We rent ocean instruments to research ships and survey crews, and the units come back knocked and badly rinsed. We need a small tethered inspection ROV with a sampling arm, to measure daylight under water away from the ship's and the vehicle's own shadow.

1. Volume: 150 a year.
2. Working depth 120 m, IP68, in sea and fresh water. The crew trims it on deck.
3. The arm holds two of our 1 mm light guides, looking straight down, at least 850 mm ahead of the foremost part of the body. They run unbroken to the deck in a 6 mm lead and may not bend tighter than 20 mm radius.
4. On deck, the arm bears 10 N hung on its tip without staying bent.
5. It moves ahead at 0.5 m/s, changes depth at 0.3 m/s, moves sideways and turns on the spot. Readings are taken hovering, within 5 degrees of level.
6. A colour camera and a lamp look together from 75 degrees below the horizon to 75 above.
7. Our deck unit supplies 360 V DC, 600 W at most, through an 8 mm tether. The tether's working load of 440 N, pulling aft, may not reach a connector.
8. It carries our depth sensor (M10 x 1), tracking beacon and obstacle sonar (up to 32 mm across, 24 mm at the foot, one M4 thread each).
9. Complete, it weighs 13 kg at most. With the arm off, it fits a crate space of 650 x 360 x 320 mm.
10. With the arm off, it can rest on or bump a flat deck or wall without touching window or propellers. Slack tether must not foul the propellers.
11. The crew can take out the sealed electronics with hand tools and leave the rest assembled.
12. The maker is a marine instrument workshop. It has no large production moulds, and two fitters do all assembly.

# The design

**What depth, deck and tether ask**

120 m of sea is 12 bar; I design for 15. On deck the loads are 440 N on the tether, 10 N at the arm's tip and knocks from every side. In the water the smallest forces matter most, because the vehicle must hover nearly level. All positions below are in mm aft of the bow and up from the floor.

**A fixed boom, aimed by the vehicle**

A jointed arm over a metre long would need more than 10 N m at its shoulder to hold the 10 N, and a moving seal. The vehicle has to turn on the spot anyway, so the boom is rigid and the vehicle aims it. The tip stands 964 mm ahead of the frame and 1,000 mm ahead of the window.

The boom is 12 mm tube: phenolic laminate at the root, then 400 mm of stainless steel, whose weight forward balances the thrusters in the stern. Two 3.2 mm steel tubes turn the guides down on a 45 mm radius. In the hose tee behind the clamp they turn on 22 mm.

The clamp hooks over a frame tube and sits on a 10 mm steel bar 56 mm ahead of it. At 10 N the tube sees 10 × 1,116 / 56 = 199 N. With the boom's own weight the bar carries about 250 N: 125 N × 114 mm = 14 N m, or 145 MPa.

**Four thrusters, and one couple that stays**

Two thrusters push ahead from 51 mm either side of the middle. Run against each other they turn the vehicle with 2 × 22 N × 0.051 m = 2.2 N m. One thruster works sideways and one vertically. Each should give about 22 N, to be tested. The two surge propellers are of opposite hand, so their torques cancel.

A second vertical thruster would keep the vehicle level in a dive. The camera housing fills the bow to 207 aft and the sideways motor stands behind it, so there is no free column ahead. A fifth thruster would also have to share the 16 A to which the four are held. The single vertical duct therefore stands 90 mm aft of the centre of the plan area, and the bow lifts in a dive.

**Oil in the motors**

A dry motor would put 15 bar across a rotating lip seal. I fill each motor with oil and add a soft reservoir, so the seal sees almost no difference. Over 35 K, 55 ml of oil grows by 0.0007 × 55 × 35 = 1.3 ml; the reservoir takes 2 ml.

The propeller sits straight on the shaft. The motor gives 0.21 N m at 4,000 rpm, about 88 W, against an estimated need of 0.2 N m. Seal and oil drag may use up that margin: the torque has to be measured, and the propeller's pitch cut if it falls short. Two 626 ball bearings carry the 22 N of thrust easily. Nozzles and propellers are small and needed by the hundred, so they are moulded. Caps and tubes are turned aluminium, hard anodised, with a zinc anode on each thruster.

An open intake leaves nearly 20 mm between pylon and nozzle, room enough for a loop of tether. A guard of 1.5 mm aluminium sheet therefore lies across each nozzle's mouth. Its rings leave gaps of 5.6 mm, and the tether is 8 mm thick and the fibre lead 6. Two screws hold it to the pylon before the propeller goes on, and the nozzle keeps its spokes from lifting toward the blades.

**A clear cylinder across the bow**

An outside tilt unit would need a rotating seal. Instead camera and lamp tilt inside an acrylic cylinder, 170 mm outside and 148 inside, and see through the same wall at every angle. At the seal seats 10 mm of wall is left: 1.5 × 170 / 20 = 13 MPa.

The range is 180 degrees, from straight down to straight up. The 0.3 kg carrier needs at most 0.3 × 9.81 × 0.056 = 0.16 N m; gearmotor and 3:1 belt give 0.3. Whether the gearbox's friction holds it has to be checked with the motor's maker. The caps are turned and milled acetal, which cannot corrode but sheds little heat, so the lamp is a 4 W LED.

**A metal housing for the heat**

One housing for everything would put the converter's heat, some 50 W by estimate, behind plastic. The converter gets its own aluminium tube, low in the stern, on a bar screwed to an end cap in the water. The tube's wall is 2.5 mm at the seals: 1.5 × 110 / 5 = 33 MPa.

The converter makes 28 V. Four thrusters at 5 A peak and 1 A for the rest are 21 A, or 588 W. The thrust controller holds that to 17 A.

**The tether pulls on the frame**

A cable grip hangs on a shackle in a plate post between the two stern tubes. Its eye lies at 140 up, on the line of the surge thrust, so cable drag does not pitch the vehicle. A slack loop runs from the grip to a clip on the post, ahead of the plug.

The upper stern tube takes 440 × 132 / 213 = 273 N at its middle. With free ends that is 273 × 290 / 4 = 20 N m, or 87 MPa in 16 x 1.5 mm tube. Welded 6061 yields not far above 100 MPa. Gussets and end welds relieve it, but this tube and the frame's sheet brackets have to be proof-loaded.

**Frame, chassis and trim**

Bent aluminium side loops take the knocks. Inside them, two 20 mm HDPE side plates carry everything, joined by three acetal members that hold the thrusters and an aluminium tray below. Plates, members and tray are milled or laser-cut, which suits 150 a year. The top shell is thermoformed ABS, which needs a former and no large production mould; the foam float under it needs a simple mould of its own.

Seven steel discs, 133 g each in water, trim the vehicle on four studs. Fresh water takes away about 14 l × 0.025 = 0.35 kg of lift; three discs come off.

**A 360 V plug that fits nowhere else**

The 360 V plug has an M22 ring and all the others have M14. Those fit one another's sockets, so each plug and its socket bear the same number, 1 to 11. Each thruster has its own fuse and control lines, so a wet plug stops one thruster only. The fibre lead has its own grip on the shackle. Beacon and sonar stand on steel brackets outside the starboard plate; the depth sensor sits in the starboard camera cap.

**Assembly and deck service**

Thrusters go onto their members, and these into pockets in the plates. Rails, float and shell follow; the crash frame slides on from astern; then comes the boom. Both sealed housings go in last. The camera housing comes out forward after six screws, the power housing downward after four, once their plugs and the depth sensor's cap are off.

**Check against the brief**

The smaller housings and thrusters that I name under mass are not in the model that follows; the buyer's answer on them holds up its release.

- Volume: the processes suit 150 a year; whether two fitters can assemble them is not shown until a first build is timed.
- Depth and IP68: to be pressure-tested. The port camera cap may close by about 1.6 mm at 15 bar; the tilt axle stops 2.5 mm short of it. The starboard cap pushes the tilt chassis toward the port cap; both movements have to be added up before release, and the axle shortened if they close the gap.
- Sea and fresh water: met with the discs, which must be set for the water of the day; three give back 0.40 kg for the 0.35 kg lost.
- Reach: met, 964 mm against 850; the guides look straight down and run unbroken into the 6 mm lead. Bend radius: met as drawn, 22 mm at the tightest against 20. That is in the tee and where the lead turns toward its clip on the stern tube; laid like the other cables, it would turn on 19 mm there. The loop from clip to grip has the same 22 mm but hangs free; it needs a bend limiter if the swinging shackle closes it below 20.
- 10 N at the tip: to be tested. The two tip tubes see 10 × 76 / 5.0 = 152 MPa, the bar 145 and the laminate about 80, so the grade of each matters. In annealed 316 the tip tubes yield first, at about 1.4 kg, so the boom is no handle.
- 0.5 m/s ahead: to be tested. Drag is ½ × 1,025 × 0.5² × 0.32 × 0.27 = 11 N, against some 37 N behind the shell, less what the intake guards take. Tether lying across a current soon uses up the rest.
- 0.3 m/s in depth: to be tested. It needs about 9 N and lifts the bow by some 23 degrees. Full vertical thrust is not usable level.
- Sideways and turning: provided; full side thrust heels it about 7 degrees.
- Level when hovering: 1 N × 0.09 m against 14.6 × 9.81 × 0.015 = 2.1 N m is 2.5 degrees; to be tested.
- Camera and lamp: met, 90 degrees each way against 75. Looking up, the boom's clamp stands in part of the view.
- Supply: not shown yet. 17 A × 28 V = 476 W and some 50 W of loss leave 74 W for the tether, about 26 ohm there and back at 1.67 A; its cores have to be chosen by that. If all four peaked at 5 A together, 588 W and the loss would pass 600 W. The thrust controller therefore measures their current and holds the four to 16 A together, which costs some thrust when all run at once. Tether: 440 N to be proof-loaded; the slack loop keeps it off the plug.
- Sensors: met, with M10 x 1 for depth, and one M4 screw and room for 32 mm across on each bracket.
- Mass: missed, with about 14.6 kg complete by estimate, of which the discs are 1.1 kg and the oil 0.2 kg; to be weighed. Even without the discs it would be 13.5 kg, and their weight low down helps to keep it upright. Would the buyer take 14.6 kg, or should I work out smaller housings and thrusters, which means a new layout?
- Crate: met, about 580 x 320 x 296 mm with the shackle and the clamp's lid, in 650 x 360 x 320.
- Flat contact: met. The window lies 36 mm behind the frame's front, the surge nozzles 11 mm inside its stern.
- Slack tether: missed at the exits. Vanes guard the nozzles' exits, and rings their intakes, with gaps of 5.6 mm that neither tether nor lead can enter. The vanes leave wider openings, 20 mm high and 13 to 28 mm wide, and a thruster that runs astern draws through them; the exits need rings with gaps under 6 mm too, which are not in the model yet. The rings and their spokes cover nearly a fifth of each mouth; the thrust that this costs has to be measured.
- Deck service: met for the two electronics housings; the motor drivers stay in their thrusters. If the buyer counts these as sealed electronics, which I have to ask, the thrusters must come out singly.

design.py (build123d, millimetres) builds the pieces and their assembly, and ends with product, the parts list, where each made piece names the folder of its shop programs. Its other words: bodies: what moves as one, the first standing still; joins: how the copies of a body hold; joints: a tree, each at 0 in the pose drawn; holds_by: the pair that keeps a setting, or hand, or load; couples: gears, screws, belts and cables; cables: drawn only; order: each copy with the way it comes from, and how far; show: about six seconds of the product at work; slack: loose by nature, but captive; yearly: how many are made in a year; spec: the ratings, loads, sizes and flows of such a product; drives: what moves each axis; tools: tool points with their payload. Part 1 of 4:

FILE: design.py
"""Tethered mini ROV in a crash frame, with a fibre-optic radiance boom. x to port, y aft, z up."""

import math
from collections import namedtuple
from functools import cache

from build123d import *


# ---- Crash frame
LENGTH, WIDTH, HEIGHT = 533, 320, 269
PIPE_D, PIPE_WALL, CORNER_R = 16, 1.5, 32
COLLAR_D, COLLAR_L, COLLAR_WAIST, COLLAR_GROOVE, COLLAR_Y = 30, 36, 25, 10, 152
LOOP_X = (WIDTH - COLLAR_D) / 2
LOW_Z, HIGH_Z, STERN_Y = PIPE_D / 2, HEIGHT - PIPE_D / 2, LENGTH - PIPE_D / 2
HOOP_R = (HIGH_Z - LOW_Z) / 2
HOOP_Y, SEAM_Y = HOOP_R + PIPE_D / 2, 185
CROSS_Y, CROSS_LOW_Y, CROSS_STERN_Z = 208, 485, 221
CROSS_L, COPE_R = 2 * LOOP_X - 6, PIPE_D / 2 + 0.2
FRAME_VENT_D, FRAME_VENT_AT = 3, 100  # vents for welding, plugged afterwards: the shut frame floats 490 g
TAB_T, TAB_REACH, TAB_H, TAB_FLARE = 2.5, 28, 28, 38
TAB_SLOT = 3  # for the scatter of welding and the rails' growth with heat
GUSSET_L, GUSSET_LAND = 26, 4
TIE_TOP_Y, TIE_LEG_Z, CLIP_X = 436, (80, 180), -92
TOW_T, TOW_END, TOW_W, TOW_KNEE, TOW_CLIP_Z = 8, 14, 20, 125, 88  # the tow post, welded between the stern tubes
TOW_Y, TOW_LUG, TOW_HOLE = 547, 22, 8  # its eye lies on the line of the surge thrust, 25 behind the nozzles
SHACKLE_D, SHACKLE_JAW, SHACKLE_LEG = 6, 12, 21

# ---- Boom
BOOM_Z, REACH = 282, 1000
BAR_D, BAR_L, BAR_DROP = 10, 312, 14
CLAMP_GAP, CLAMP_SCREW_X, SADDLE_H, SADDLE_R = 0.3, 11.5, 22.5, 9
COLLAR_SCREWS = [(a * CLAMP_SCREW_X, b * (COLLAR_L + COLLAR_GROOVE) / 4) for a in (-1, 1) for b in (-1, 1)]
COLLAR_SEAT = 4.5
BLOCK_Y, BLOCK_L, BLOCK_W, BLOCK_H, LID_H, LID_SEAT = 85, 139, 32, 37, 14, 4.5
LID_SCREWS = [(a * CLAMP_SCREW_X, 11.5 + 29 * k) for a in (-1, 1) for k in range(5)]
BAR_SEAT, BAR_HOLE, HOOK_W = 23, BAR_D + 0.1, PIPE_D + 0.4
BAR_CAP, BAR_SCREW_Y = (24, 28, 6), 9.5
SLEEVE_D, SLEEVE_Y, SLEEVE_L, SLEEVE_TAPER, SLEEVE_NOSE = 16, -30, 270, 20, 14
BOOM_D, BOOM_BORE, BOOM_LAP, BOOM_JOINT_Y, OUTER_L = 12, 8, 100, -455, 400
OUTER_BORE = 10  # the outer tube is steel under a black coat; its weight balances the thrusters in the stern
BOND = 0.1
COUPLER_D, COUPLER_L, COUPLER_BEAD, COUPLER_BEAD_L = 17, 64, 19, 14
NOSE_D, NOSE_L, NOSE_FLOOR, NOSE_RIBS, NOSE_PITCH, NOSE_GROOVE = 15, 64, 8, 10, 6, (1.5, 0.4)
NOSE_SEAT, NOSE_BORE = 33, 7  # the boom's end, and the bore that guides the tip tubes
FLOOD_HOLE, TEE_VENT = (3, 26), 5  # the boom floods through its nose, and its air leaves by the tee's open branch
NOSE_Y = BOOM_JOINT_Y - OUTER_L - NOSE_SEAT
TIP_D, TIP_WALL, TIP_PITCH, TIP_R, TIP_DROP, TIP_LAP = 3.2, 0.5, 3.4, 45, 70, 30
FERRULE_D, FERRULE_L, FERRULE_OUT, FIBRE_D = 2.1, 12, 6, 1
HOSE_D, HOSE_BORE, HOSE_LAP, HOSE_R, HOSE_RISE, HOSE_LEAN = 20, 15, 16, 32, 18, -16
TEE_H, TEE_BARB, LEAD_D = 11, 30, 6
POTTING_L = 20  # resin in the tee's small barb anchors the lead's aramid yarn, so that the bare fibres bear no pull
FIBRE_R = 22

# ---- Camera housing
CAM_Y, CAM_Z = 121, 121
WINDOW_D, WINDOW_BORE, WINDOW_SEAT, WINDOW_L = 170, 148, 150, 144
DOME_D, DOME_SKIRT, DOME_KNUCKLE, DOME_CROWN = 172, 6, 28, 200
DOME_SEAM = (1.1, 0.6)  # the groove between skirt and crown
DOME_SPIGOT, DOME_ROOM, DOME_FLOOR, DOME_SLOT = 10, 134, 18, 36
DOME_SCREW_Y = 35
BIG_CORD, BIG_GROOVE = 3, 4.15  # O-rings of both housings, squeezed by a sixth
SEAL_PLAY = {2: 0.18, 3: 0.25}  # of a spigot, by its cord, before the anodising takes 0.08; the acetal ones grow with heat
CHASSIS_POSTS = [(0, 52), (-30, -42), (24, -46)]  # aft of and above the tilt axis
CAMERA_PORTS, PORT_FACE, PORT_FACE_D = [(44, -32, 180), (4, -50, 225)], 30, 30  # with the way that the cable leaves
DEPTH_PORT, DEPTH_FACE, DEPTH_FACE_D = (-36, 28), 33, 22
FACE_RING, FACE_CORD, FACE_GROOVE = 13, 1.5, (2.1, 1.15)  # O-rings of the sensor and the sockets, squeezed by a quarter
DOME_VENT, VENT_FACE_D = (36, 30), 12  # M5, for the valve through which the housing is evacuated

# ---- Wet-mate connectors. The 360 V one shares no thread, ring or insert with the 28 V ones.
Connector = namedtuple("Connector", "thread flange neck lock lock_l ring head boot cable")
TETHER_D = 8
LOW_VOLT, HIGH_VOLT = Connector(10, 20, 4, 14, 6, 26, 17, 22, 6), Connector(16, 26, 8, 22, 9, 36, 26, 30, TETHER_D)
PLUG_COLLAR, PLUG_STEM, PLUG_KEY, RING_FLUTES = 1.5, 3, 0.8, 10
SOCKET_PLAY, SOCKET_L, TETHER_SOCKET_L, SENSOR_L, BACK_NUT, TETHER_NUT = 0.25, 19, 21, 21, (13, 4), (22, 5)  # in plain holes, with a nut behind
SOCKET_KEY, SOCKET_KEYWAY = (2, 3), (2.2, 3.5)  # a pip under the flange, inside the O-ring, sets the way that the cable leaves
STEM_D, STEM_L, STEM_GROOVE = 10, 9, 2.5  # a thruster's socket is plugged in, with an O-ring on its stem
SOCKET_EAR_W, SOCKET_EAR_T, SOCKET_SCREW = 13, 3, 11  # and is held and clocked by one screw through its ear

# ---- Camera tilt
TILT, TILT_RANGE = 10, 180
CARRIER_X, CARRIER_W, CARRIER_H, CARRIER_REACH, CARRIER_T, CARRIER_EYE = 6, 124, 52, 56, 2, 13
LAMP_X, LAMP_D, LAMP_RIM, LAMP_HOLE, LAMP_LUG = 34, 35, 1.5, 33, 3  # MR11 reflector with its locating lug, GU4 base
BEZEL_T, BEZEL_HOLE, BEZEL_NIP = 4, 32, 0.2
BEZEL_SCREWS = [(a * 17, b * 20) for a in (-1, 1) for b in (-1, 1)]
LENS_X, LENS_D, CAMERA_SIDE, CAMERA_SCREW = -35, 24, 38, 15
BAFFLE_T, BAFFLE_H, BAFFLE_R, BAFFLE_SCREW = 6, 72, 72, 16
AXLE_D, AXLE_L, AXLE_FLANGE, AXLE_FLANGE_T, AXLE_SCREW, AXLE_FLAT, AXLE_FLAT_L = 6, 16.5, 22, 3, 7.5, 2.4, 10.5
BUSH_D, BUSH_FLANGE, BUSH_FLANGE_T, BUSH_PLAY = 9, 13, 1.8, 0.4
CHEEK_T, CHEEK_R, CHEEK_HUB, CHEEK_EAR = 3, 64, 24, 7
WIRE_HOLE, POT_HOLE = (32, 21, 14), (31, 0, 8)  # aft, up, diameter
CHEEK_GAP = CARRIER_W + 2 * (AXLE_FLANGE_T + BUSH_PLAY + BUSH_FLANGE_T)
TIE_BAR, TIE_BAR_AT = 8, [(44, 36), (44, -36)]
STOP_PINS, POT_SCREW = [(21.5, 20), (21.5, -20)], 15
BELT_C, BELT_W, BELT_T, BELT_PITCH, BIG_TEETH, SMALL_TEETH = 41.8, 6, 0.8, 2, 48, 16  # GT2, 150 long
MOTOR_D, MOTOR_SCREW, MOTOR_SLOT = 16, 5.5, 4
SLIDE_T, SLIDE_SCREWS, PULLEY_GAP = 2, [(6, s * 13) for s in (1, -1)], 4.2  # the motor's slide is locked by screws that stand clear of belt and pulley
POST_D, POST_L = 8, WINDOW_L / 2 + DOME_FLOOR + CARRIER_X - CHEEK_GAP / 2 - CHEEK_T
BOARD_T, CONTROL_SIZE, CONTROL_X, CONTROL_SCREW = 1.6, (84, 80), 24, 37

# ---- Power housing
POWER_Y, POWER_Z, POWER_D, POWER_SEAT, POWER_BORE, POWER_L = 407, 61, 110, 105, 104, 156  # low in the stern, under the surge thrusters
END_T, END_SPIGOT = 4, 10
OUTLETS, TETHER_PORT = [(-16, 28), (-16, -4), (16, 12)], (16, 12)  # aft of and above the axis
END_SCREWS, END_THREAD, END_SPARE = [(-38, -22), (38, -22)], 9.3, 2  # a short core hole leaves the cap its floor
CAP_VENT, ANODE_AT, ANODE, CAP_EARTH = (-12, -32), (14, -22), (16, 10), (0, 43)
SINK_W, SINK_T, SINK_FLAT, SINK_END, SINK_WALL, SINK_LIP = 62, 12, 28, 52, 8, 11
SINK_SCREWS, SINK_PIN, SINK_THREAD = [(s * 20, SINK_LIP / 2 - SINK_FLAT) for s in (1, -1)], (0, -SINK_FLAT - SINK_T / 2), 9.2
BRICK, BRICK_SCREWS = (58, 61, 12.7), [(a * 24.1, b * 25.4) for a in (-1, 1) for b in (-1, 1)]  # half brick
BRICK_PINS, BRICK_PIN_D = [(a * 24.1, b * 17.8) for a in (1, -1) for b in (1, -1)], 2
EARTH_AT, BOND_AT, STUD_X, TAG_T = (38, -14), (12, SINK_PIN[1]), 56, 0.8  # M4 earth terminals: on the heat sink's top and end, and in the tube
SUPPLY_SIZE, SUPPLY_LIFT, SUPPLY_SCREWS = (104, 90), 16, [(a * 47, b * 22) for a in (-1, 1) for b in (-1, 1)]

# ---- Chassis
PLATE_X, PLATE_T, PLATE_TOP = 80, 20, 141
LEG_Y, LEG_KNEE, TOE_Y, TOE_R, HEEL_Y, CRADLE_R, SKID_EDGE = 26, (46, 50), 88, 40, 174, 87, 4
PLATE_STERN = [(428, 9, 30), (466, 42, 30), (514, 62, 12), (514, 98, 8), (470, 98, 10), (452, PLATE_TOP, 10)]  # aft, up and radius of its corners
SEAT, SEAT_PLAY, SEAT_RELIEF = 2, 0.2, 6  # each cross member stands in a pocket of both plates, and has its own screws
SPAN = PLATE_X + SEAT
POST_W, POST_T, POST_TOP, HORN_Z = 28, 14, 198, 126
PLUG_WINDOW, DROP_SLOT = (322, 456, 48, 106), 60  # the one bares the power housing's plugs; its sockets pass the other when it is lowered out
CLIP_SCREWS, CLIP_REACH = [(300, 62), (475, 62)], 11  # for the link cable or the sway thruster's, and the tether
RAIL_X, RAIL_H, RAIL_EDGE, LUG_X, RAIL_NEST_R = 120, 32, 4, 76, 30
LUG_Y = (PIPE_D / 2 + TAB_REACH, STERN_Y - TAB_REACH)
RAIL_SCREWS, EAR_SCREW, BUMPER_EAR = [(330, CAM_Z), (435, CAM_Z)], (217, 97), 18
BUMPER_COVE, BUMPER_NEST_DROP, LEG_RUN_OUT = 5.5, 7, (0.12, 12, 70)  # the leg's rounding runs out under the lug: share of the leg, radius, angle
FOOT_SEAM, FOOT_SLANT = 25, 12  # the seam between leg and skid: its angle ahead of the cradle's bottom, and its slope
FOOT_SCREW_AT, FOOT_SEAT = 18, 17  # from the cradle along the seam, and under it
CAMERA_WAY = (17, 80)  # the camera housing leaves with its bumpers, forward and so many degrees up for so far
INSERT = {4: (6, 8), 5: (8, 10), 6: (10, 14)}  # outer thread and length of the stainless inserts in HDPE, by their screw
SLEEVE_BORE = 5.3  # a steel sleeve carries each rail screw's preload to its insert
SWAY_WINDOW, SWAY_NOTCH, SWAY_JET, SWAY_WEB_Z = 90, (44, 51), 82, 155  # the sway thruster's way through plates and shell, between bumper and rail
BEAM_T, SURGE_BEAM_W, SWAY_BEAM_W, BEAM_EDGE, BEAM_NOTCH, BEAM_THREAD, BEAM_LEAD_IN = 12, 24, 40, 5.5, (76, 16), 14, 0.5
TRAY_Y, TRAY_Z, TRAY_T = (230, 276), 6, 3
TRAY_SCREWS = [(a * (PLATE_X + PLATE_T / 2), y) for a in (-1, 1) for y in (TRAY_Y[0] + 8, TRAY_Y[1] - 8)]
WEIGHT_D, WEIGHT_T, WEIGHT_AT, WEIGHT_SEAT, WEIGHT_SCREW_L = 50, 10, [(200, 30), (304, 30)], (18, 10), 70  # four studs, threaded all along, for up to five discs each
WEIGHTS = (5, 1, 1, 0)  # discs of 133 g in water: port fore and aft, starboard fore and aft; three come off in fresh water
SONAR_AT, BRACKET_X, BRACKET_T, BRACKET_W, BRACKET_SCREWS = (104, 10), 23, 2, 32, [(-9, 12), (9, 12)]  # at the bow, where it sees past the leg to the boom's tip
BEACON_AT = (253, 28)  # under the gap between bumper and rail, open to the surface
BULKHEAD_Z, BULKHEAD_H, BULKHEAD_MAST = 181, 22, 48
SHELL_T, SHELL_W, SHELL_FLANGE, SHELL_FOOT, SHELL_DRAFT = 3, 102, 119, 6, 3
SHELL_Y, SHELL_STEP = 136, 37.5
FLANGE_T = SHELL_T + 0.1  # the formed sheet thins least at its flange
SHELL_ROWS = [(230, 3.0), (232, 3.0), (240, 3.0), (247, 3.2), (249, 3.6), (250, 4.2), (250, 4.7), (250, 5.0), (248, 5.0), (242, 5.0), (229, 5.0)]  # crown height, fullness
SHELL_SCREW_X, SHELL_SCREW_Y, SHELL_ARCH_R = 113, (312, 385, 455), 90
SHELL_VENT = (5, 164)  # it lets the air out between grille and float
INTAKE_Y, INTAKE_Z, INTAKE_R, INTAKE_X = (395, 473), (146, 182), 10, 76  # the surge thrusters draw through both sides of shell and float
DUCT_D, RIM_D, RIM_TOP_D, RIM_Z, RIM_H, RIM_BAND, RIM_FLARE = 96, 120, 115, 242, 20, 8, 4
GUARD_D, GUARD_SPAN, GUARD_H, GUARD_R, GUARD_FOOT = 4, 108, 29, 12, 4
GUARD_SEAT, GUARD_PILOT = 3.94, (3.7, 1)  # by a 5/32 inch reamer, 0.03 under, after a drill that goes deeper
GRILLE_Y, GRILLE_T, GRILLE_Z, GRILLE_W, VENT, VENT_PITCH, VENTS = 138, 10, 207, 156, (19, 9), 29, 5
FLOAT_Y, FLOAT_DRAFT, FLOAT_GAP, FLOAT_BORE = (165, 510), 2, 0.05, 99
FLOAT_NOTCH_DRAFT = 4  # of the notches for the side plates' posts, beside which the halves of the float's mould shut on each other
FLOAT_BROW, FLOAT_CUSP, FLOAT_TUNNEL, FLOAT_POCKET = 206, (196, 170), 98, (54, 222)
FLOAT_CHANNEL = [(58, 290), (58, 330), (84, 334), (84, 470)]  # half the room of the surge thrusters and their cables
FLOAT_ROOF, FLOAT_RAMP = (186, 176, 190), (440, 468)  # over their plugs, bodies and nozzles

# ---- Thrusters: the axis is z, with the propeller up and the pylon toward x
BODY_D, BODY_L, BODY_SEAT, BODY_BORE = 45, 96, 40, 37
STATOR_D, STATOR_BORE, STATOR_Z, STATOR_L = 38, 22, -50, 30
CARRIER_D, CARRIER_Z, BEARING_PLATE_T, DRIVER_D, DRIVER_SCREW, DRIVER_LIFT = 39, -58, 10, 37, 14.5, 3
PHASE_HOLES, PHASE_HOLE_D, PHASE_WIRE_D, DRIVER_SOCKET, DRIVER_CHIP = [(14, -5), (15, 0), (14, 5)], 3, 1.2, (-7, 0), (6, 0)
BEARING, TAIL_BEARING_Z, LIP_SEAL, LIP_SEAL_Z = (6, 19, 6), 9, (16, 5), 18  # 626 bearings
BEARING_SEAT, BEARING_RELIEF, WAVE_GAP = BEARING[1] + 0.02, (15, 1.5), 1  # a wave washer preloads the pair and takes up the lengths' scatter
SPIGOT_L, SMALL_CORD, SMALL_GROOVE = 11, 2, 2.65
TAIL_FLANGE, TAIL_L, TAIL_NECK = 11, 26, 36
NOSE_CAP_L, NOSE_CAP_R, NOSE_ROOM, NOSE_PORT_Z, NOSE_PORT_FACE = 20, 9, 20, -104.5, 17
NOSE_ANODE_Z, NOSE_ANODE_FACE, NOSE_ANODE_THREAD = -105, 21, 7.2  # opposite the socket
NECK_PLAY = 0.14  # in the pylon, before the anodising takes 0.08
CAP_MOUTH = (32, 10)  # room for the driver's plug and the windings
OIL_ANGLE, OIL_FACE, OIL_AXIS, BANJO_D, BANJO_H = 45, 21, 30, 9, 12
BULB_D, BULB_END_D, BULB_WALL, BULB_SLEEVE = 14, 8, 0.3, (0.6, 8)
DRIVER_CHIP_H, PAD_T = 1, 2.5  # the thermal pad is squeezed by a fifth on the chip
BAIL_D, BAIL_Y, BAIL_R, BAIL_SINK, BAIL_END, BAIL_THREAD = 3, 24.3, 6, 1.5, 24, 12
PYLON_H, PYLON_STEM, PYLON_HEAD, PYLON_HEAD_H, PYLON_SCREW, PYLON_EAR, EAR_T = 57, 12, 48, 13, 12.5, 5, 7
SHAFT_END, SHAFT_COLLAR, ROTOR_BORE, PIN_Z, PIN_D, PIN_L = 52, 10, 8, 31, 2, 12
PROP_D, HUB_D, HUB_Z, HUB_L, HUB_WALL, BOSS_D, BLADE_Z = 76, 35, 27.5, 33, 2.5, 12, 37
HUB_SLOT = (1.2, 30, 1)
BLADE_ROWS = [(13, 20, 0.60, 3.2), (19.5, 26, 0.49, 2.8), (26, 30, 0.38, 2.3), (32.5, 28, 0.30, 1.9), (39, 17, 0.25, 1.5)]  # radius, chord, slope, thickness
NOZZLE_D, NOZZLE_THROAT, NOZZLE_L, NOZZLE_T, NOZZLE_DRAFT = 95, 78.5, 40, 4, 0.7
NOZZLE_SCREWS, NOZZLE_LUG, NOZZLE_PILOT = [(50.5, -19), (50.5, 19)], (56, PYLON_HEAD, 6), (6, 2)  # a pilot round each screw centres the nozzle within 0.15
NOZZLE_RIBS, NOZZLE_RIB = (-13.5, 0, 13.5), [(NOZZLE_LUG[2], 55, 2.4), (36, 43.6, 1.4)]  # height, reach, thickness
VANES, VANE_T, VANE_H, VANE_RING = 8, 1.8, 3, 36  # a guard across the exit keeps cables and fingers from the blades; its ring lies in the hub's wake
MOUTH_T, MOUTH_RINGS = 1.5, [(33.8, 35.4), (26.6, 28.2), (18.5, 21)]  # a guard across the intake; its gaps of 5.6 keep out tether and fibre lead
MOUTH_SPOKES, MOUTH_TAB, MOUTH_SCREWS = (6, 42.4, 2), (38, 10), (26, 34)  # number, reach and width of the spokes; the tab lies on the pylon's arm
# Surge pushes 2 under the centre of the front area, and sway 12 under that of the side area, so that the vehicle runs nearly level.
SURGE_X, SURGE_Y, SURGE_Z, SWAY_X, SWAY_Y, SWAY_Z = 51, 456, 140, -33, 256, 143
HEAVE_Y, HEAVE_Z = 315, 178

PITCH = {2: 0.4, 2.5: 0.45, 3: 0.5, 4: 0.7, 5: 0.8, 6: 1, 8: 1.25, 10: 1.5}
FINE_PITCH = {10: 1, 14: 1, 16: 1.5, 22: 1.5}
CLEAR = {2: 2.4, 2.5: 2.9, 3: 3.4, 4: 4.5, 5: 5.5, 6: 6.6}
COUNTERBORE = {3: 6, 4: 8, 5: 11, 6: 13}
WASHER, WASHER_SEAT = {3: (7, 3.2, 0.5), 4: (9, 4.3, 0.8), 5: (10, 5.3, 1), 6: (12, 6.4, 1.6)}, {5: 7}  # ISO 7089, under the heads that bear on plastics
X, Y, Z = Vector(1, 0, 0), Vector(0, 1, 0), Vector(0, 0, 1)
UP, DOWN = (Align.CENTER, Align.CENTER, Align.MIN), (Align.CENTER, Align.CENTER, Align.MAX)
SIDES = (1, -1)


def at(point, axis=Z, across=None):
    """A place with its z along axis."""
    return Plane(point, x_dir=across, z_dir=axis).location


def sink(d, depth):
    """A flat-bottomed hole down from the places at hand."""
    Cylinder(d / 2, depth, align=DOWN, mode=Mode.SUBTRACT)


def tapped(d, depth, spare=3):
    """A blind thread, with its core hole some pitches deeper."""
    sink(d, depth)
    sink(round(d - PITCH[d], 2), depth + spare * PITCH[d])


def counterbored(d, seat, depth):
    sink(CLEAR[d], depth)
    sink(COUNTERBORE[d], seat)


def insert_thread(d):
    """The depth to which the hole for an insert is tapped."""
    outer, length = INSERT[d]
    return math.ceil(length + 1.5 * PITCH[outer])


def keyway_at(size, place, turn):
    return Vector(place) + Vector(size.thread + SOCKET_PLAY, 0).rotate(Axis.Z, turn) / 2


def socket_holes(ports, face, depth):
    """The plain holes of (connector, place, turn) sockets, each with its keyway."""
    for size, place, turn in ports:
        with Locations((*place, face)):
            sink(size.thread + SOCKET_PLAY, depth)
        with Locations(keyway_at(size, place, turn) + face * Z):
            sink(*SOCKET_KEYWAY)


def half_section(*points):
    """The sketch of a turned shape, from (radius, z) corners; a third number rounds the corner."""
    with BuildSketch(Plane.XZ) as section:
        with BuildLine():
            Polyline(*[p[:2] for p in points], close=True)
        make_face()
        for r, z, radius in (p for p in points if len(p) == 3):
            fillet(section.vertices().sort_by_distance((r, z, 0))[0], radius)
    return section.sketch


def spigot(seat, length, cord, groove, way=-1, z=0):
    """Corners of a sealing spigot from its root at z to its end: O-ring groove and 20 degree lead-in."""
    r, floor, start = (seat - SEAL_PLAY[cord]) / 2, groove_d(seat, cord) / 2, groove_start(length, groove)
    return [(radius, z + way * h) for radius, h in [(r, 0), (r, start), (floor, start), (floor, start + groove), (r, start + groove), (r, length - 1.5), (r - 0.55, length)]]


def groove_d(seat, cord):
    return seat - 2 * cord + 1


def groove_start(length, groove):
    return round((length - 1.5 - groove) / 2, 1)


def pipe_along(path, d, bore):
    with BuildPart() as pipe:
        with BuildSketch(Plane(path @ 0, z_dir=path % 0)):
            Circle(d / 2)
            if bore:
                Circle(bore / 2, mode=Mode.SUBTRACT)
        sweep(path=path)
    return pipe.part


def ring(d, bore, length):
    with BuildPart() as part:
        Cylinder(d / 2, length, align=UP)
        Cylinder(bore / 2, length, align=UP, mode=Mode.SUBTRACT)
    return part.part


# ---------------------------------------------------------------- Crash frame
def make_front_hoop():
    with BuildLine(Plane.YZ) as path:
        Line((SEAM_Y, LOW_Z), (HOOP_Y, LOW_Z))
        ThreePointArc((HOOP_Y, LOW_Z), (HOOP_Y - HOOP_R, HEIGHT / 2), (HOOP_Y, HIGH_Z))
        Line((HOOP_Y, HIGH_Z), (SEAM_Y, HIGH_Z))
    return pipe_along(path.wire(), PIPE_D, PIPE_D - 2 * PIPE_WALL)


def make_rear_hoop():
    with BuildLine(Plane.YZ) as path:
        FilletPolyline((SEAM_Y, LOW_Z), (STERN_Y, LOW_Z), (STERN_Y, HIGH_Z), (SEAM_Y, HIGH_Z), radius=CORNER_R)
    with BuildPart() as hoop:
        add(pipe_along(path.wire(), PIPE_D, PIPE_D - 2 * PIPE_WALL))
        with Locations((0, SEAM_Y + FRAME_VENT_AT, PIPE_D + 1)):
            sink(FRAME_VENT_D, PIPE_D / 2)
    return hoop.part


def make_cross_tube():
    with BuildPart() as tube:
        with BuildSketch(Plane.YZ):
            Circle(PIPE_D / 2)
            Circle(PIPE_D / 2 - PIPE_WALL, mode=Mode.SUBTRACT)
        extrude(amount=CROSS_L / 2, both=True)
        with Locations(*[(s * LOOP_X, 0) for s in SIDES]):
            Cylinder(COPE_R, 2 * PIPE_D, mode=Mode.SUBTRACT)
        with Locations((FRAME_VENT_AT, 0, PIPE_D / 2 + 1)):
            sink(FRAME_VENT_D, PIPE_D / 2)
    return tube.part


TAB_LEG = LOOP_X - PIPE_D / 2 - RAIL_X


def make_frame_tab():
    """The flange lies on x = 0 round its bolt; the leg stands out to the loop."""
    back, bend = TAB_REACH + TAB_T / 2, 2 * TAB_T
    with BuildPart() as tab:
        with BuildSketch():
            with BuildLine():
                FilletPolyline((0, -TAB_H / 2), (0, back), (TAB_LEG, back), radius=bend)
                FilletPolyline((TAB_T, -TAB_H / 2), (TAB_T, back - TAB_T), (TAB_LEG, back - TAB_T), radius=TAB_T)
                Line((0, -TAB_H / 2), (TAB_T, -TAB_H / 2))
                Line((TAB_LEG, back), (TAB_LEG, back - TAB_T))
            make_face()
        extrude(amount=TAB_FLARE / 2, both=True)
        with BuildSketch(Plane.XZ):
            Polygon((-1, -TAB_H / 2), (bend + 2, -TAB_H / 2), (TAB_LEG, -TAB_FLARE / 2), (TAB_LEG, TAB_FLARE / 2), (bend + 2, TAB_H / 2), (-1, TAB_H / 2), align=None)
        extrude(amount=2 * back, both=True, mode=Mode.INTERSECT)
        with BuildSketch(Plane.YZ):
            with Locations((-TAB_H / 2, 0)):
                Rectangle(TAB_H, TAB_FLARE)
            Circle(TAB_H / 2, mode=Mode.SUBTRACT)
            SlotCenterToCenter(TAB_SLOT, CLEAR[6])
        extrude(amount=TAB_T, mode=Mode.SUBTRACT)
    return tab.part


def make_gusset():
    """The origin is the corner between the rear leg's inner side and the underside of the stern tube."""
    with BuildPart() as gusset:
        with BuildSketch():
            Polygon((-GUSSET_L, 0), (-GUSSET_LAND, 0), (0, -GUSSET_LAND), (0, -GUSSET_L), (-GUSSET_L, -GUSSET_L), align=None)
            with Locations((-GUSSET_L, -GUSSET_L)):
                Circle(GUSSET_L - GUSSET_LAND, mode=Mode.SUBTRACT)
        extrude(amount=TAB_T, dir=Z)
    return gusset.part


TOW_FOOT, TOW_BACK = Vector(CROSS_LOW_Y + TOW_END / 2, LOW_Z - 2), Vector(STERN_Y + TOW_W / 2, TOW_KNEE)
TOW_RISE = (TOW_BACK - TOW_FOOT).normalized()
TOW_CLIP = at(TOW_FOOT + TOW_RISE * (TOW_CLIP_Z - TOW_FOOT.Y) / TOW_RISE.Y + TOW_T / 2 * Z, TOW_RISE.cross(Z), -Z)


def make_tow_post():
    """x runs aft and y up. It passes between the surge nozzles, and the tether's clip is screwed to its back."""
    with BuildPart() as post:
        with BuildSketch() as outline:
            Polygon(
                TOW_FOOT, TOW_BACK, (STERN_Y + TOW_END / 2, CROSS_STERN_Z), (STERN_Y - TOW_END / 2, CROSS_STERN_Z),
                (STERN_Y - TOW_W / 2, TOW_KNEE), (CROSS_LOW_Y - TOW_END / 2, LOW_Z + 2), align=None)
            with Locations(((STERN_Y + TOW_Y) / 2 + 2, SURGE_Z)):
                SlotCenterToCenter(TOW_Y - STERN_Y - 4, TOW_LUG)
            fillet([v for v in outline.vertices() if abs(abs(v.Y - SURGE_Z) - TOW_LUG / 2) < 0.01 and v.X < TOW_BACK.X], 3)
            with Locations((STERN_Y, CROSS_STERN_Z), (CROSS_LOW_Y, LOW_Z)):
                Circle(PIPE_D / 2, mode=Mode.SUBTRACT)
        extrude(amount=TOW_T, dir=Z)
        with Locations((TOW_Y, SURGE_Z, TOW_T)):
            sink(TOW_HOLE, TOW_T)
        with Locations(TOW_CLIP):
            tapped(4, 10)
    return post.part


# ---------------------------------------------------------------- Boom
def make_collar_cap():
    r, end, waist = COLLAR_D / 2, COLLAR_L / 2, COLLAR_GROOVE / 2
    with BuildPart() as cap:
        revolve(half_section((PIPE_D / 2, -end), (r, -end, 2), (r, -waist), (COLLAR_WAIST / 2, -waist), (COLLAR_WAIST / 2, waist), (r, waist), (r, end, 2), (PIPE_D / 2, end)))
        split(bisect_by=Plane.YZ.offset(CLAMP_GAP), keep=Keep.TOP)
        with Locations(*[at((r, y, z), X) for y, z in COLLAR_SCREWS]):
            counterbored(3, r - COLLAR_SEAT, r)
    return cap.part


def make_collar_saddle():
    with BuildPart() as saddle:
        with BuildSketch() as section:
            with Locations((-CLAMP_GAP, 0)):
                Rectangle(SADDLE_H - CLAMP_GAP, COLLAR_D, align=(Align.MAX, Align.CENTER))
            fillet(section.vertices().group_by(Axis.X)[0], SADDLE_R)
            Circle(PIPE_D / 2, mode=Mode.SUBTRACT)
        extrude(amount=COLLAR_L / 2, both=True)
        with Locations(at((-BAR_DROP, COLLAR_D / 2, 0), Y)):
            sink(BAR_HOLE, COLLAR_D)
        with Locations((-BAR_DROP, 0, COLLAR_L / 2)):
            sink(4, COLLAR_L / 2)  # a set screw keeps the bar from sliding
        with Locations(*[at((-CLAMP_GAP, y, z), X) for y, z in COLLAR_SCREWS]):
            tapped(3, 9)
    return saddle.part


def make_boom_bar():
    with BuildPart() as bar:
        Cylinder(BAR_D / 2, BAR_L, rotation=(0, 90, 0))
    return bar.part


BLOCK_BAR, BLOCK_HOOK = (COLLAR_Y - BLOCK_Y, HIGH_Z - BAR_DROP - BOOM_Z), (CROSS_Y - BLOCK_Y, HIGH_Z - BOOM_Z)


BAR_CAP_Z = -BLOCK_H - CLAMP_GAP - BLOCK_BAR[1]


def make_bar_cap():
    """The origin is on the bar's axis."""
    with BuildPart() as cap:
        with BuildSketch(Plane.XY.offset(BAR_CAP_Z)):
            RectangleRounded(*BAR_CAP[:2], 2)
            with Locations(*[(0, s * BAR_SCREW_Y) for s in SIDES]):
                Circle(2, mode=Mode.SUBTRACT)
        extrude(amount=-BAR_CAP[2])
        Cylinder(BAR_D / 2, BLOCK_W, rotation=(0, 90, 0), mode=Mode.SUBTRACT)
    return cap.part


def make_clamp_block():
    """The origin is where the boom leaves the front face. It hooks over the cross tube and is clamped on the bar."""
    with BuildPart() as block:
        with BuildSketch(Plane.XY.offset(-BLOCK_H)):
            RectangleRounded(BLOCK_W, BLOCK_L, 1.5, align=(Align.CENTER, Align.MIN))
        extrude(amount=BLOCK_H - CLAMP_GAP)
        with Locations(at((0, BLOCK_L, 0), Y)):
            sink(SLEEVE_D, BLOCK_L)
        with BuildSketch(Plane.YZ):
            with Locations((BLOCK_BAR[0], BLOCK_BAR[1] - BAR_D / 2)):
                SlotCenterToCenter(BAR_D, BAR_HOLE, rotation=90)
            with Locations((BLOCK_HOOK[0] + BLOCK_H / 2, BLOCK_HOOK[1])):
                SlotCenterToCenter(BLOCK_H, HOOK_W)
        extrude(amount=BLOCK_W, both=True, mode=Mode.SUBTRACT)
        with Locations(*[(x, y, -CLAMP_GAP) for x, y in LID_SCREWS]):
            tapped(3, 7.5)
        with Locations(*[(0, BLOCK_BAR[0] + s * BAR_SCREW_Y, 0) for s in SIDES]):
            counterbored(4, BAR_SEAT, BLOCK_H)
    return block.part


def make_clamp_lid():
    with BuildPart() as lid:
        with BuildSketch(Plane.XY.offset(CLAMP_GAP)):
            RectangleRounded(BLOCK_W, BLOCK_L, 1.5, align=(Align.CENTER, Align.MIN))
        extrude(amount=LID_H - CLAMP_GAP)
        with Locations(at((0, BLOCK_L, 0), Y)):
            sink(SLEEVE_D, BLOCK_L)
        with Locations(*[(x, y, LID_H) for x, y in LID_SCREWS]):
            counterbored(3, LID_SEAT, LID_H)
    return lid.part


def make_root_sleeve():
    bore = (BOOM_D + BOND) / 2
    with BuildPart() as sleeve:
        revolve(half_section((bore, 0), (SLEEVE_NOSE / 2, 0), (SLEEVE_D / 2, SLEEVE_TAPER), (SLEEVE_D / 2, SLEEVE_L), (bore, SLEEVE_L)))
    return sleeve.part


INNER_L = SLEEVE_Y + BOOM_LAP - BOOM_JOINT_Y


def make_inner_boom():
    return ring(BOOM_D, BOOM_BORE, INNER_L)


def make_outer_boom():
    return ring(BOOM_D, OUTER_BORE, OUTER_L)


def make_boom_coupler():
    bore, r, bead, end = (BOOM_D + BOND) / 2, COUPLER_D / 2, COUPLER_BEAD / 2, COUPLER_L / 2
    with BuildPart() as coupler:
        revolve(half_section((bore, -end), (bead - 1, -end), (bead, 1 - end), (bead, COUPLER_BEAD_L - end), (r, COUPLER_BEAD_L + 2 - end), (r, end - 2), (r - 1, end), (bore, end)))
    return coupler.part


NOSE_GROOVES = [4 + NOSE_PITCH * k for k in range(NOSE_RIBS)]


def make_boom_nose():
    with BuildPart() as nose:
        revolve(half_section(
            (0, 0), (NOSE_D / 2 - 1, 0), (NOSE_D / 2, 1), (NOSE_D / 2, NOSE_L), ((BOOM_D + BOND) / 2, NOSE_L), ((BOOM_D + BOND) / 2, NOSE_SEAT),
            (NOSE_BORE / 2, NOSE_SEAT), (NOSE_BORE / 2, NOSE_FLOOR), (0, NOSE_FLOOR)))
        with Locations(*[(0, 0, z) for z in NOSE_GROOVES]):
            add(ring(NOSE_D + 1, NOSE_D - 2 * NOSE_GROOVE[1], NOSE_GROOVE[0]), mode=Mode.SUBTRACT)
        with BuildSketch():
            SlotCenterToCenter(TIP_PITCH, TIP_D + BOND)
        extrude(amount=NOSE_FLOOR, mode=Mode.SUBTRACT)
        with Locations(at((0, NOSE_D / 2, FLOOD_HOLE[1]), Y)):
            sink(FLOOD_HOLE[0], NOSE_D)
    return nose.part


TIP_Y = CAM_Y - WINDOW_D / 2 - REACH
TIP_L = NOSE_Y + TIP_LAP - TIP_Y


def make_tip_tube():
    """The origin is the corner of the bend."""
    with BuildLine(Plane.YZ) as path:
        FilletPolyline((TIP_L, 0), (0, 0), (0, -TIP_DROP), radius=TIP_R)
    return pipe_along(path.wire(), TIP_D, TIP_D - 2 * TIP_WALL)


def make_ferrule():
    return ring(FERRULE_D, FIBRE_D + BOND, FERRULE_L)


# ---------------------------------------------------------------- Camera housing
DOME_TURN = math.asin((DOME_D / 2 - DOME_KNUCKLE) / (DOME_CROWN - DOME_KNUCKLE))
DOME_BLEND = (DOME_CROWN * math.sin(DOME_TURN), DOME_SKIRT + DOME_KNUCKLE * math.cos(DOME_TURN))
DOME_APEX = (0, DOME_BLEND[1] + DOME_CROWN * (1 - math.cos(DOME_TURN)))
DOME_SLOT_W = RAIL_H + 0.4


def dome_bowl():
    """z runs outward from the face that bears on the window; x points aft on the port cap."""
    r, room = DOME_D / 2, DOME_ROOM / 2
    with BuildPart() as dome:
        with BuildSketch(Plane.XZ):
            with BuildLine():
                Polyline(DOME_APEX, (0, DOME_FLOOR), (room - 3, DOME_FLOOR), (room, DOME_FLOOR - 3), (room, -DOME_SPIGOT), *spigot(WINDOW_SEAT, DOME_SPIGOT, BIG_CORD, BIG_GROOVE)[::-1], (r - 1, 0), (r, 1), (r, DOME_SKIRT))
                RadiusArc((r, DOME_SKIRT), DOME_BLEND, -DOME_KNUCKLE)
                RadiusArc(DOME_BLEND, DOME_APEX, -DOME_CROWN)
            make_face()
        revolve()
        with Locations((0, 0, DOME_SKIRT - DOME_SEAM[0])):
            add(ring(DOME_D + 1, DOME_D - 2 * DOME_SEAM[1], DOME_SEAM[0]), mode=Mode.SUBTRACT)
    return dome.part


def make_port_dome():
    with BuildPart() as dome:
        add(dome_bowl())
        with Locations((0, 0, DOME_SLOT)):
            Box(DOME_D, DOME_SLOT_W, DOME_SLOT, align=UP, mode=Mode.SUBTRACT)  # the bumper lies in this slot and keys the housing
        with Locations(*[(s * DOME_SCREW_Y, 0, DOME_SLOT) for s in SIDES]):
            tapped(5, 11.5)
    return dome.part


DOME_PORTS = [(LOW_VOLT, (-y, z), turn) for y, z, turn in CAMERA_PORTS]
SENSOR_HOLE = 10 + SOCKET_PLAY


def make_starboard_dome():
    """Here x points forward and y up."""
    with BuildPart() as dome:
        add(make_port_dome())
        with Locations(*[at((-y, z, DOME_FLOOR), -Z) for y, z in CHASSIS_POSTS]):
            tapped(4, 12.5)
        with Locations(*[(*place, 2 * DOME_SLOT) for _, place, _ in DOME_PORTS]):
            sink(PORT_FACE_D, 2 * DOME_SLOT - PORT_FACE)
        socket_holes(DOME_PORTS, PORT_FACE, PORT_FACE)
        for (y, z), face_d, d in ((DEPTH_PORT, DEPTH_FACE_D, SENSOR_HOLE), (DOME_VENT, VENT_FACE_D, 5)):
            with Locations((-y, z, 2 * DOME_SLOT)):
                sink(face_d, 2 * DOME_SLOT - DEPTH_FACE)
                sink(d, 2 * DOME_SLOT)
    return dome.part


def sealed_tube(d, bore, seat, length, seat_l):
    """A pressure tube with a seal bore and its lead-in at each end."""
    end = [(bore / 2, length / 2 - seat_l - 1), (seat / 2, length / 2 - seat_l), (seat / 2, length / 2 - 1.5), (seat / 2 + 0.55, length / 2), (d / 2 - 0.5, length / 2), (d / 2, length / 2 - 0.5)]
    with BuildPart() as tube:
        revolve(half_section(*end, *[(r, -z) for r, z in end[::-1]]))
    return tube.part


def make_window():
    return sealed_tube(WINDOW_D, WINDOW_BORE, WINDOW_SEAT, WINDOW_L, DOME_SPIGOT + 1)


def make_drive_cheek():
    """x points aft and y up."""
    with BuildPart() as cheek:
        with BuildSketch():
            Circle(CHEEK_R)
            Circle(BUSH_D / 2, mode=Mode.SUBTRACT)
            with Locations(*CHASSIS_POSTS):
                Circle(CLEAR[4] / 2, mode=Mode.SUBTRACT)
            with Locations(*TIE_BAR_AT):
                Circle(CLEAR[4] / 2, mode=Mode.SUBTRACT)
            with Locations(*[(WIRE_HOLE[0], s * WIRE_HOLE[1]) for s in SIDES]):
                Circle(WIRE_HOLE[2] / 2, mode=Mode.SUBTRACT)
            with Locations((BELT_C, 0)):
                SlotCenterToCenter(MOTOR_SLOT, MOTOR_D + 0.6, mode=Mode.SUBTRACT)
                with Locations(*SLIDE_SCREWS):
                    Circle(1.5, mode=Mode.SUBTRACT)
        extrude(amount=CHEEK_T)
    return cheek.part


def make_motor_slide():
    """It carries the tilt motor, and is drawn aft to tension the belt."""
    aft, up = SLIDE_SCREWS[0]
    half = [(-MOTOR_D / 2 + 1, MOTOR_D / 2), (aft - 5, up + 4), (aft + 6, up + 4)]
    with BuildPart() as slide:
        with BuildSketch() as outline:
            Polygon(*half[::-1], *[(x, -y) for x, y in half], align=None)
            fillet(outline.vertices(), 2)
            Circle(2.2, mode=Mode.SUBTRACT)
            with Locations(*[(0, s * MOTOR_SCREW) for s in SIDES]):
                Circle(CLEAR[2] / 2, mode=Mode.SUBTRACT)
            with Locations(*SLIDE_SCREWS):
                SlotCenterToCenter(MOTOR_SLOT, CLEAR[3], mode=Mode.SUBTRACT)
        extrude(amount=SLIDE_T)
    return slide.part


def make_sensor_cheek():
    with BuildPart() as cheek:
        with BuildSketch() as outline:
            y, z = TIE_BAR_AT[0]
            Polygon((-CHEEK_HUB / 2 - 2, -CHEEK_HUB + 4), (y + CHEEK_EAR, -z - 2 * CHEEK_EAR), (y + CHEEK_EAR, z + 2 * CHEEK_EAR), (-CHEEK_HUB / 2 - 2, CHEEK_HUB - 4), align=None)
            fillet(outline.vertices(), CHEEK_EAR)
            Circle(BUSH_D / 2, mode=Mode.SUBTRACT)
            with Locations(*TIE_BAR_AT):
                Circle(CLEAR[4] / 2, mode=Mode.SUBTRACT)
            with Locations(*STOP_PINS, *[(0, s * POT_SCREW) for s in SIDES]):
                Circle(1.5, mode=Mode.SUBTRACT)
            with Locations(POT_HOLE[:2]):
                Circle(POT_HOLE[2] / 2, mode=Mode.SUBTRACT)
        extrude(amount=CHEEK_T)
    return cheek.part


TIE_BAR_BOARD = [CONTROL_X - CARRIER_X + s * CONTROL_SCREW for s in SIDES]


def make_tie_bar():
    with BuildPart() as bar:
        Box(CHEEK_GAP, TIE_BAR, TIE_BAR)
        with Locations(*[at((s * CHEEK_GAP / 2, 0, 0), s * X) for s in SIDES]):
            tapped(4, 7)
        with Locations(*[at((x, TIE_BAR / 2, 0), Y) for x in TIE_BAR_BOARD + [0]]):
            sink(3, TIE_BAR)
    return bar.part


def make_chassis_post():
    return ring(POST_D, CLEAR[4], POST_L)


def make_tilt_bush():
    bore, r = AXLE_D / 2 + 0.05, BUSH_D / 2 + 0.03  # the press fit closes the bore by 0.06
    with BuildPart() as bush:
        revolve(half_section((bore, -BUSH_FLANGE_T), (BUSH_FLANGE / 2, -BUSH_FLANGE_T), (BUSH_FLANGE / 2, 0), (r, 0), (r, CHEEK_T - 0.4), (r - 0.3, CHEEK_T), (bore, CHEEK_T)))
    return bush.part


def make_tilt_axle():
    r, end = AXLE_D / 2 - 0.02, AXLE_FLANGE_T + AXLE_L
    with BuildPart() as axle:
        revolve(half_section((0, -CARRIER_T), (r - 0.3, -CARRIER_T), (r, 0.3 - CARRIER_T), (r, 0), (AXLE_FLANGE / 2, 0), (AXLE_FLANGE / 2, AXLE_FLANGE_T), (r, AXLE_FLANGE_T), (r, end - 0.5), (r - 0.5, end), (0, end)))
        with Locations((0, AXLE_FLAT, end)):
            Box(AXLE_D, AXLE_D, AXLE_FLAT_L, align=(Align.CENTER, Align.MIN, Align.MAX), mode=Mode.SUBTRACT)
        with Locations(*[(s * AXLE_SCREW, 0, AXLE_FLANGE_T) for s in SIDES]):
            sink(3, AXLE_FLANGE_T)
    return axle.part


CARRIER_SCREWS = (
    [(LAMP_X + x, y) for x, y in BEZEL_SCREWS],
    [(LENS_X + s * CAMERA_SCREW, s * CAMERA_SCREW) for s in SIDES],
    [(0, s * BAFFLE_SCREW) for s in SIDES],
)
ARM_SHOULDER = CARRIER_REACH - 2 * CARRIER_T - 3


def arm_outline():
    """One arm of the carrier in (across, toward the web), from the web round the eye."""
    h = CARRIER_H / 2
    touch = math.atan2(ARM_SHOULDER, h) - math.acos(CARRIER_EYE / math.hypot(h, ARM_SHOULDER))
    eye = (CARRIER_EYE * math.cos(touch), CARRIER_EYE * math.sin(touch))
    with BuildSketch() as arm:
        with BuildLine():
            Polyline(eye, (h, ARM_SHOULDER), (h, CARRIER_REACH), (-h, CARRIER_REACH), (-h, ARM_SHOULDER), (-eye[0], eye[1]))
            ThreePointArc((-eye[0], eye[1]), (0, -CARRIER_EYE), eye)
        make_face()
        Circle(AXLE_D / 2 + 0.05, mode=Mode.SUBTRACT)
        with Locations(*[(s * AXLE_SCREW, 0) for s in SIDES]):
            Circle(CLEAR[3] / 2, mode=Mode.SUBTRACT)
    return arm.sketch


def make_camera_carrier():
    """The tilt axis is x, and the camera looks along z."""
    with BuildPart() as carrier:
        with BuildSketch(Plane.XZ):
            with Locations((0, CARRIER_REACH)):
                RectangleRounded(CARRIER_W, 2 * CARRIER_REACH, 2 * CARRIER_T, align=(Align.CENTER, Align.MAX))
            with Locations((0, CARRIER_REACH - CARRIER_T)):
                RectangleRounded(CARRIER_W - 2 * CARRIER_T, 3 * CARRIER_REACH, CARRIER_T, align=(Align.CENTER, Align.MAX), mode=Mode.SUBTRACT)
        extrude(amount=CARRIER_H, both=True)
        extrude(Plane.YZ * arm_outline(), CARRIER_W, both=True, mode=Mode.INTERSECT)
        with Locations((0, 0, CARRIER_REACH)):
            with Locations((LAMP_X, 0)):
                sink(LAMP_HOLE, CARRIER_T)
                with Locations((0, LAMP_HOLE / 2)):
                    Box(LAMP_LUG + 0.2, LAMP_LUG, CARRIER_T, align=DOWN, mode=Mode.SUBTRACT)
            with Locations((LENS_X, 0)):
                sink(LENS_D + 0.5, CARRIER_T)
            with Locations(*sum(CARRIER_SCREWS, [])):
                sink(CLEAR[3], CARRIER_T)
    return carrier.part


def make_lamp_bezel():
    with BuildPart() as bezel:
        with BuildSketch():
            RectangleRounded(CARRIER_H - 4, CARRIER_H, 2)
        extrude(amount=BEZEL_T)
        with Locations((0, 0, BEZEL_T)):
            sink(BEZEL_HOLE, BEZEL_T)
            with Locations(*BEZEL_SCREWS):
                sink(3, BEZEL_T)
        Cylinder(LAMP_D / 2 + 0.3, LAMP_RIM - BEZEL_NIP, align=UP, mode=Mode.SUBTRACT)  # it bears on the lamp's rim
    return bezel.part

def make_light_baffle():
    """It keeps the lamp's glare in the window from the lens."""
    with BuildPart() as baffle:
        with BuildSketch():
            Circle(BAFFLE_R)
            with Locations((0, CARRIER_REACH)):
                Rectangle(BAFFLE_H, BAFFLE_R, align=(Align.CENTER, Align.MIN), mode=Mode.INTERSECT)
        extrude(amount=BAFFLE_T)
        with Locations(*[at((s * BAFFLE_SCREW, CARRIER_REACH, BAFFLE_T / 2), -Y) for s in SIDES]):
            tapped(3, 7.5)
    return baffle.part


CONTROL_SCREWS = [(a * CONTROL_SCREW, z) for a in SIDES for _, z in TIE_BAR_AT]


def board(size, screws):
    with BuildPart() as laminate:
        with BuildSketch():
            RectangleRounded(*size, 3)
            with Locations(*screws):
                Circle(1.6, mode=Mode.SUBTRACT)
        extrude(amount=BOARD_T)
    return laminate.part


def make_control_board():
    return board(CONTROL_SIZE, CONTROL_SCREWS)


# ---------------------------------------------------------------- Power housing
def make_power_tube():
    return sealed_tube(POWER_D, POWER_BORE, POWER_SEAT, POWER_L, END_SPIGOT + 1)


def cap_blank():
    """z runs outward from the face that bears on the tube, and y up."""
    r = POWER_D / 2
    with BuildPart() as cap:
        revolve(half_section((0, END_T), (0, -END_SPIGOT), *spigot(POWER_SEAT, END_SPIGOT, BIG_CORD, BIG_GROOVE)[::-1], (r - 0.5, 0), (r, 0.5), (r, END_T - 0.5), (r - 0.5, END_T)))
        with Locations(*[(x, y, END_T) for x, y in END_SCREWS]):
            tapped(5, END_THREAD, END_SPARE)
    return cap.part


POWER_CAP_PORTS = [(LOW_VOLT, place, 180) for place in OUTLETS]
TETHER_CAP_PORTS = [(LOW_VOLT, (-y, z), 0) for y, z in OUTLETS[:2]] + [(HIGH_VOLT, (-TETHER_PORT[0], TETHER_PORT[1]), 180)]


def make_power_cap():
    """The port cap; x points aft."""
    with BuildPart() as cap:
        add(cap_blank())
        socket_holes(POWER_CAP_PORTS, END_T, END_T + END_SPIGOT)
        with Locations((*CAP_VENT, END_T)):
            sink(5, END_T + END_SPIGOT)
        with Locations((*ANODE_AT, END_T)):
            tapped(4, END_THREAD, END_SPARE)
        with Locations(at((*CAP_EARTH, -END_SPIGOT), -Z)):
            tapped(4, SINK_THREAD)
    return cap.part


def make_tether_cap():
    """The starboard cap; x points forward. It carries the heat sink, and gives the converter's heat to the sea."""
    with BuildPart() as cap:
        add(cap_blank())
        socket_holes(TETHER_CAP_PORTS, END_T, END_T + END_SPIGOT)
        with Locations(*[at((*place, -END_SPIGOT), -Z) for place in SINK_SCREWS]):
            tapped(4, SINK_THREAD)
        with Locations(at((*SINK_PIN, -END_SPIGOT), -Z)):
            sink(2.98, 7)
    return cap.part


SINK_FOOT = POWER_L / 2 - END_SPIGOT


def make_heat_sink():
    """A bar whose foot is screwed to the tether cap; it stands 1.4 clear of the tube. The origin is the tube's middle."""
    with BuildPart() as bar:
        with BuildSketch(Plane.XZ):
            with Locations((SINK_FOOT, -SINK_FLAT - SINK_T)):
                Rectangle(SINK_FOOT + SINK_END, SINK_T, align=(Align.MAX, Align.MIN))
                Rectangle(SINK_WALL, SINK_T + SINK_LIP, align=(Align.MAX, Align.MIN))
        extrude(amount=SINK_W / 2, both=True)
        with Locations(*[at((SINK_FOOT, *place), X) for place in SINK_SCREWS]):
            sink(CLEAR[4], SINK_WALL)
        with Locations(at((SINK_FOOT, *SINK_PIN), X)):
            sink(3.1, 7)
        with Locations(at((-SINK_END, *BOND_AT), -X)):
            tapped(4, SINK_THREAD)
        with Locations((0, 0, -SINK_FLAT)):
            with Locations(*BRICK_SCREWS, *SUPPLY_SCREWS):
                sink(3, SINK_T)
            with Locations(EARTH_AT):
                sink(4, SINK_T)
    return bar.part


def make_supply_board():
    with BuildPart() as laminate:
        add(board(SUPPLY_SIZE, SUPPLY_SCREWS))
        with Locations(*[(x, y, BOARD_T) for x, y in BRICK_PINS]):
            sink(BRICK_PIN_D + 0.2, BOARD_T)
    return laminate.part


# ---------------------------------------------------------------- Chassis
PYLON_Z = (TAIL_FLANGE + TAIL_L) / 2
# The three members that carry thrusters: middle (aft, up), width and height
BULKHEAD = (HEAVE_Y + PYLON_H + BEAM_T / 2, BULKHEAD_Z), BEAM_T, BULKHEAD_H
SURGE_BEAM = (SURGE_Y + PYLON_Z, SURGE_Z - PYLON_H - BEAM_T / 2), SURGE_BEAM_W, BEAM_T
SWAY_BEAM = (SWAY_Y, SWAY_Z - PYLON_H - BEAM_T / 2), SWAY_BEAM_W, BEAM_T
BULKHEAD_Y = BULKHEAD[0][0]
BULKHEAD_SCREWS = [(BULKHEAD_Y, BULKHEAD_Z + s * (BULKHEAD_H / 2 - BEAM_EDGE)) for s in SIDES]
BEAM_SCREWS = [(y + s * (wide / 2 - BEAM_EDGE), z) for (y, z), wide, _ in (SURGE_BEAM, SWAY_BEAM) for s in SIDES]
POWER_SCREWS = [(POWER_Y + y, POWER_Z + z) for y, z in END_SCREWS]
SENSOR_SCREWS = [(aft + y, up + z) for aft, up in (SONAR_AT, BEACON_AT) for y, z in BRACKET_SCREWS]
RAIL_LOW, RAIL_TOP = CAM_Z - RAIL_H / 2, CAM_Z + RAIL_H / 2
FOOT_HEEL = Vector(CAM_Y, CAM_Z) + Vector(0, -CRADLE_R).rotate(Axis.Z, -FOOT_SEAM)
FOOT_UP = Y.rotate(Axis.Z, FOOT_SLANT)
FOOT_SCREW = FOOT_HEEL - FOOT_SCREW_AT * X.rotate(Axis.Z, FOOT_SLANT)


def over_seam():
    """What belongs to the bumper's leg and not to the skid, in (aft, up)."""
    with BuildSketch() as region:
        with Locations(Pos(FOOT_HEEL) * Rot(0, 0, FOOT_SLANT)):
            Rectangle(CAM_Y, CAM_Z, align=(Align.MAX, Align.MIN))
    return region.sketch


def skid_edges(plate):
    """The edges of both faces down the front of the leg and along the sole."""
    edges = plate.edges().filter_by(Axis.Z, reverse=True)
    return [e for e in edges if e.center().Y < 0.01 or (e.center().X < TOE_Y + 10 and e.center().Y < RAIL_LOW - 1 and (e.center() - Vector(CAM_Y, CAM_Z, e.center().Z)).length > CRADLE_R + 1)]


def seat_reliefs():
    """Drilled out, so that the members' square corners go into their milled pockets."""
    return [(y + a * (wide / 2 - 1), z + b * (high / 2 - 1)) for (y, z), wide, high in (BULKHEAD, SURGE_BEAM, SWAY_BEAM) for a in SIDES for b in SIDES]


def make_port_plate():
    """Skid and side wall. Its inner face is z = 0; x runs aft and y up."""
    notch, cradle_y, (front, back, low, high) = TRAY_Z + TRAY_T, CAM_Y + CRADLE_R / 2, PLUG_WINDOW
    post = [(BULKHEAD_Y + POST_W / 2, PLATE_TOP, 6), (BULKHEAD_Y + POST_W / 2, POST_TOP, 4), (BULKHEAD_Y - POST_W / 2, POST_TOP, 4), (BULKHEAD_Y - POST_W / 2, PLATE_TOP, 6)]
    corners = [(TOE_Y, 0, TOE_R), (HEEL_Y, 0), (HEEL_Y + 6, notch, 6), *PLATE_STERN, *post, (SWAY_Y, PLATE_TOP), (SWAY_Y, HORN_Z), (cradle_y, HORN_Z), (cradle_y, RAIL_LOW), (LEG_Y, RAIL_LOW)]
    with BuildPart() as plate:
        with BuildSketch() as outline:
            with BuildLine():
                ThreePointArc((LEG_Y, RAIL_LOW), LEG_KNEE, (TOE_Y, 0))
                Polyline(*[corner[:2] for corner in corners])
            make_face()
            for y, z, radius in (corner for corner in corners if len(corner) == 3):
                fillet(outline.vertices().sort_by_distance((y, z, 0))[0], radius)
            with Locations((CAM_Y, CAM_Z)):
                Circle(CRADLE_R, mode=Mode.SUBTRACT)
            with Locations((SWAY_Y, SWAY_Z)):  # for the sway nozzle and its ribs
                Circle(SWAY_WINDOW / 2, mode=Mode.SUBTRACT)
                RectangleRounded(SWAY_NOTCH[0], 2 * SWAY_NOTCH[1], 6, mode=Mode.SUBTRACT)
            with Locations(((front + back) / 2, (low + high) / 2)):
                SlotOverall(back - front, high - low, mode=Mode.SUBTRACT)
            with Locations(((front + POWER_Y) / 2, (low + high) / 2)):
                RectangleRounded(POWER_Y - front, high - low, 12, mode=Mode.SUBTRACT)
            with Locations((POWER_Y, 0)):
                Rectangle(DROP_SLOT, POWER_Z, align=(Align.CENTER, Align.MIN), mode=Mode.SUBTRACT)
        extrude(amount=PLATE_T, dir=Z)
        fillet(skid_edges(plate), SKID_EDGE)
        extrude(over_seam(), PLATE_T, dir=Z, mode=Mode.SUBTRACT)
        with Locations((BULKHEAD_Y, PLATE_TOP, POST_T)):  # the post stands inside the shell
            Box(2 * POST_W, POST_TOP, PLATE_T, align=(Align.CENTER, Align.MIN, Align.MIN), mode=Mode.SUBTRACT)
        with BuildSketch():
            for middle, wide, tall in (BULKHEAD, SURGE_BEAM, SWAY_BEAM):
                with Locations(middle):
                    Rectangle(wide + SEAT_PLAY, tall + SEAT_PLAY)
            with Locations(*seat_reliefs()):
                Circle(SEAT_RELIEF / 2)
            with Locations((POWER_Y, 0)):  # the power housing slides up this channel
                SlotCenterToCenter(2 * POWER_Z, POWER_D + 2 * SEAT_PLAY, rotation=90)
        extrude(amount=SEAT, mode=Mode.SUBTRACT)
        for places, d in [(BULKHEAD_SCREWS, CLEAR[5]), (RAIL_SCREWS + [EAR_SCREW], INSERT[5][0]), (SENSOR_SCREWS + CLIP_SCREWS, 4), (WEIGHT_AT, 6)]:
            with Locations(*[(y, z, PLATE_T) for y, z in places]):
                sink(d, PLATE_T)
        with Locations(*[(y, z, PLATE_T) for y, z in BEAM_SCREWS + POWER_SCREWS]):
            counterbored(5, WASHER_SEAT[5], PLATE_T)
        with Locations(at(FOOT_SCREW - FOOT_SCREW.Y * FOOT_UP + PLATE_T / 2 * Z, -FOOT_UP)):
            counterbored(4, FOOT_SCREW.Y - FOOT_SEAT, FOOT_SCREW.Y)
        with Locations(*[(y, z, PLATE_T) for y, z in WEIGHT_AT]):
            sink(*WEIGHT_SEAT)
        with Locations(*[at((y, notch, PLATE_T / 2), -Y) for x, y in TRAY_SCREWS if x > 0]):
            tapped(5, 14.5)
    return plate.part


def make_starboard_plate():
    with BuildPart() as plate:
        add(make_port_plate())
        mirror(about=Plane.XY, mode=Mode.REPLACE)
    return plate.part
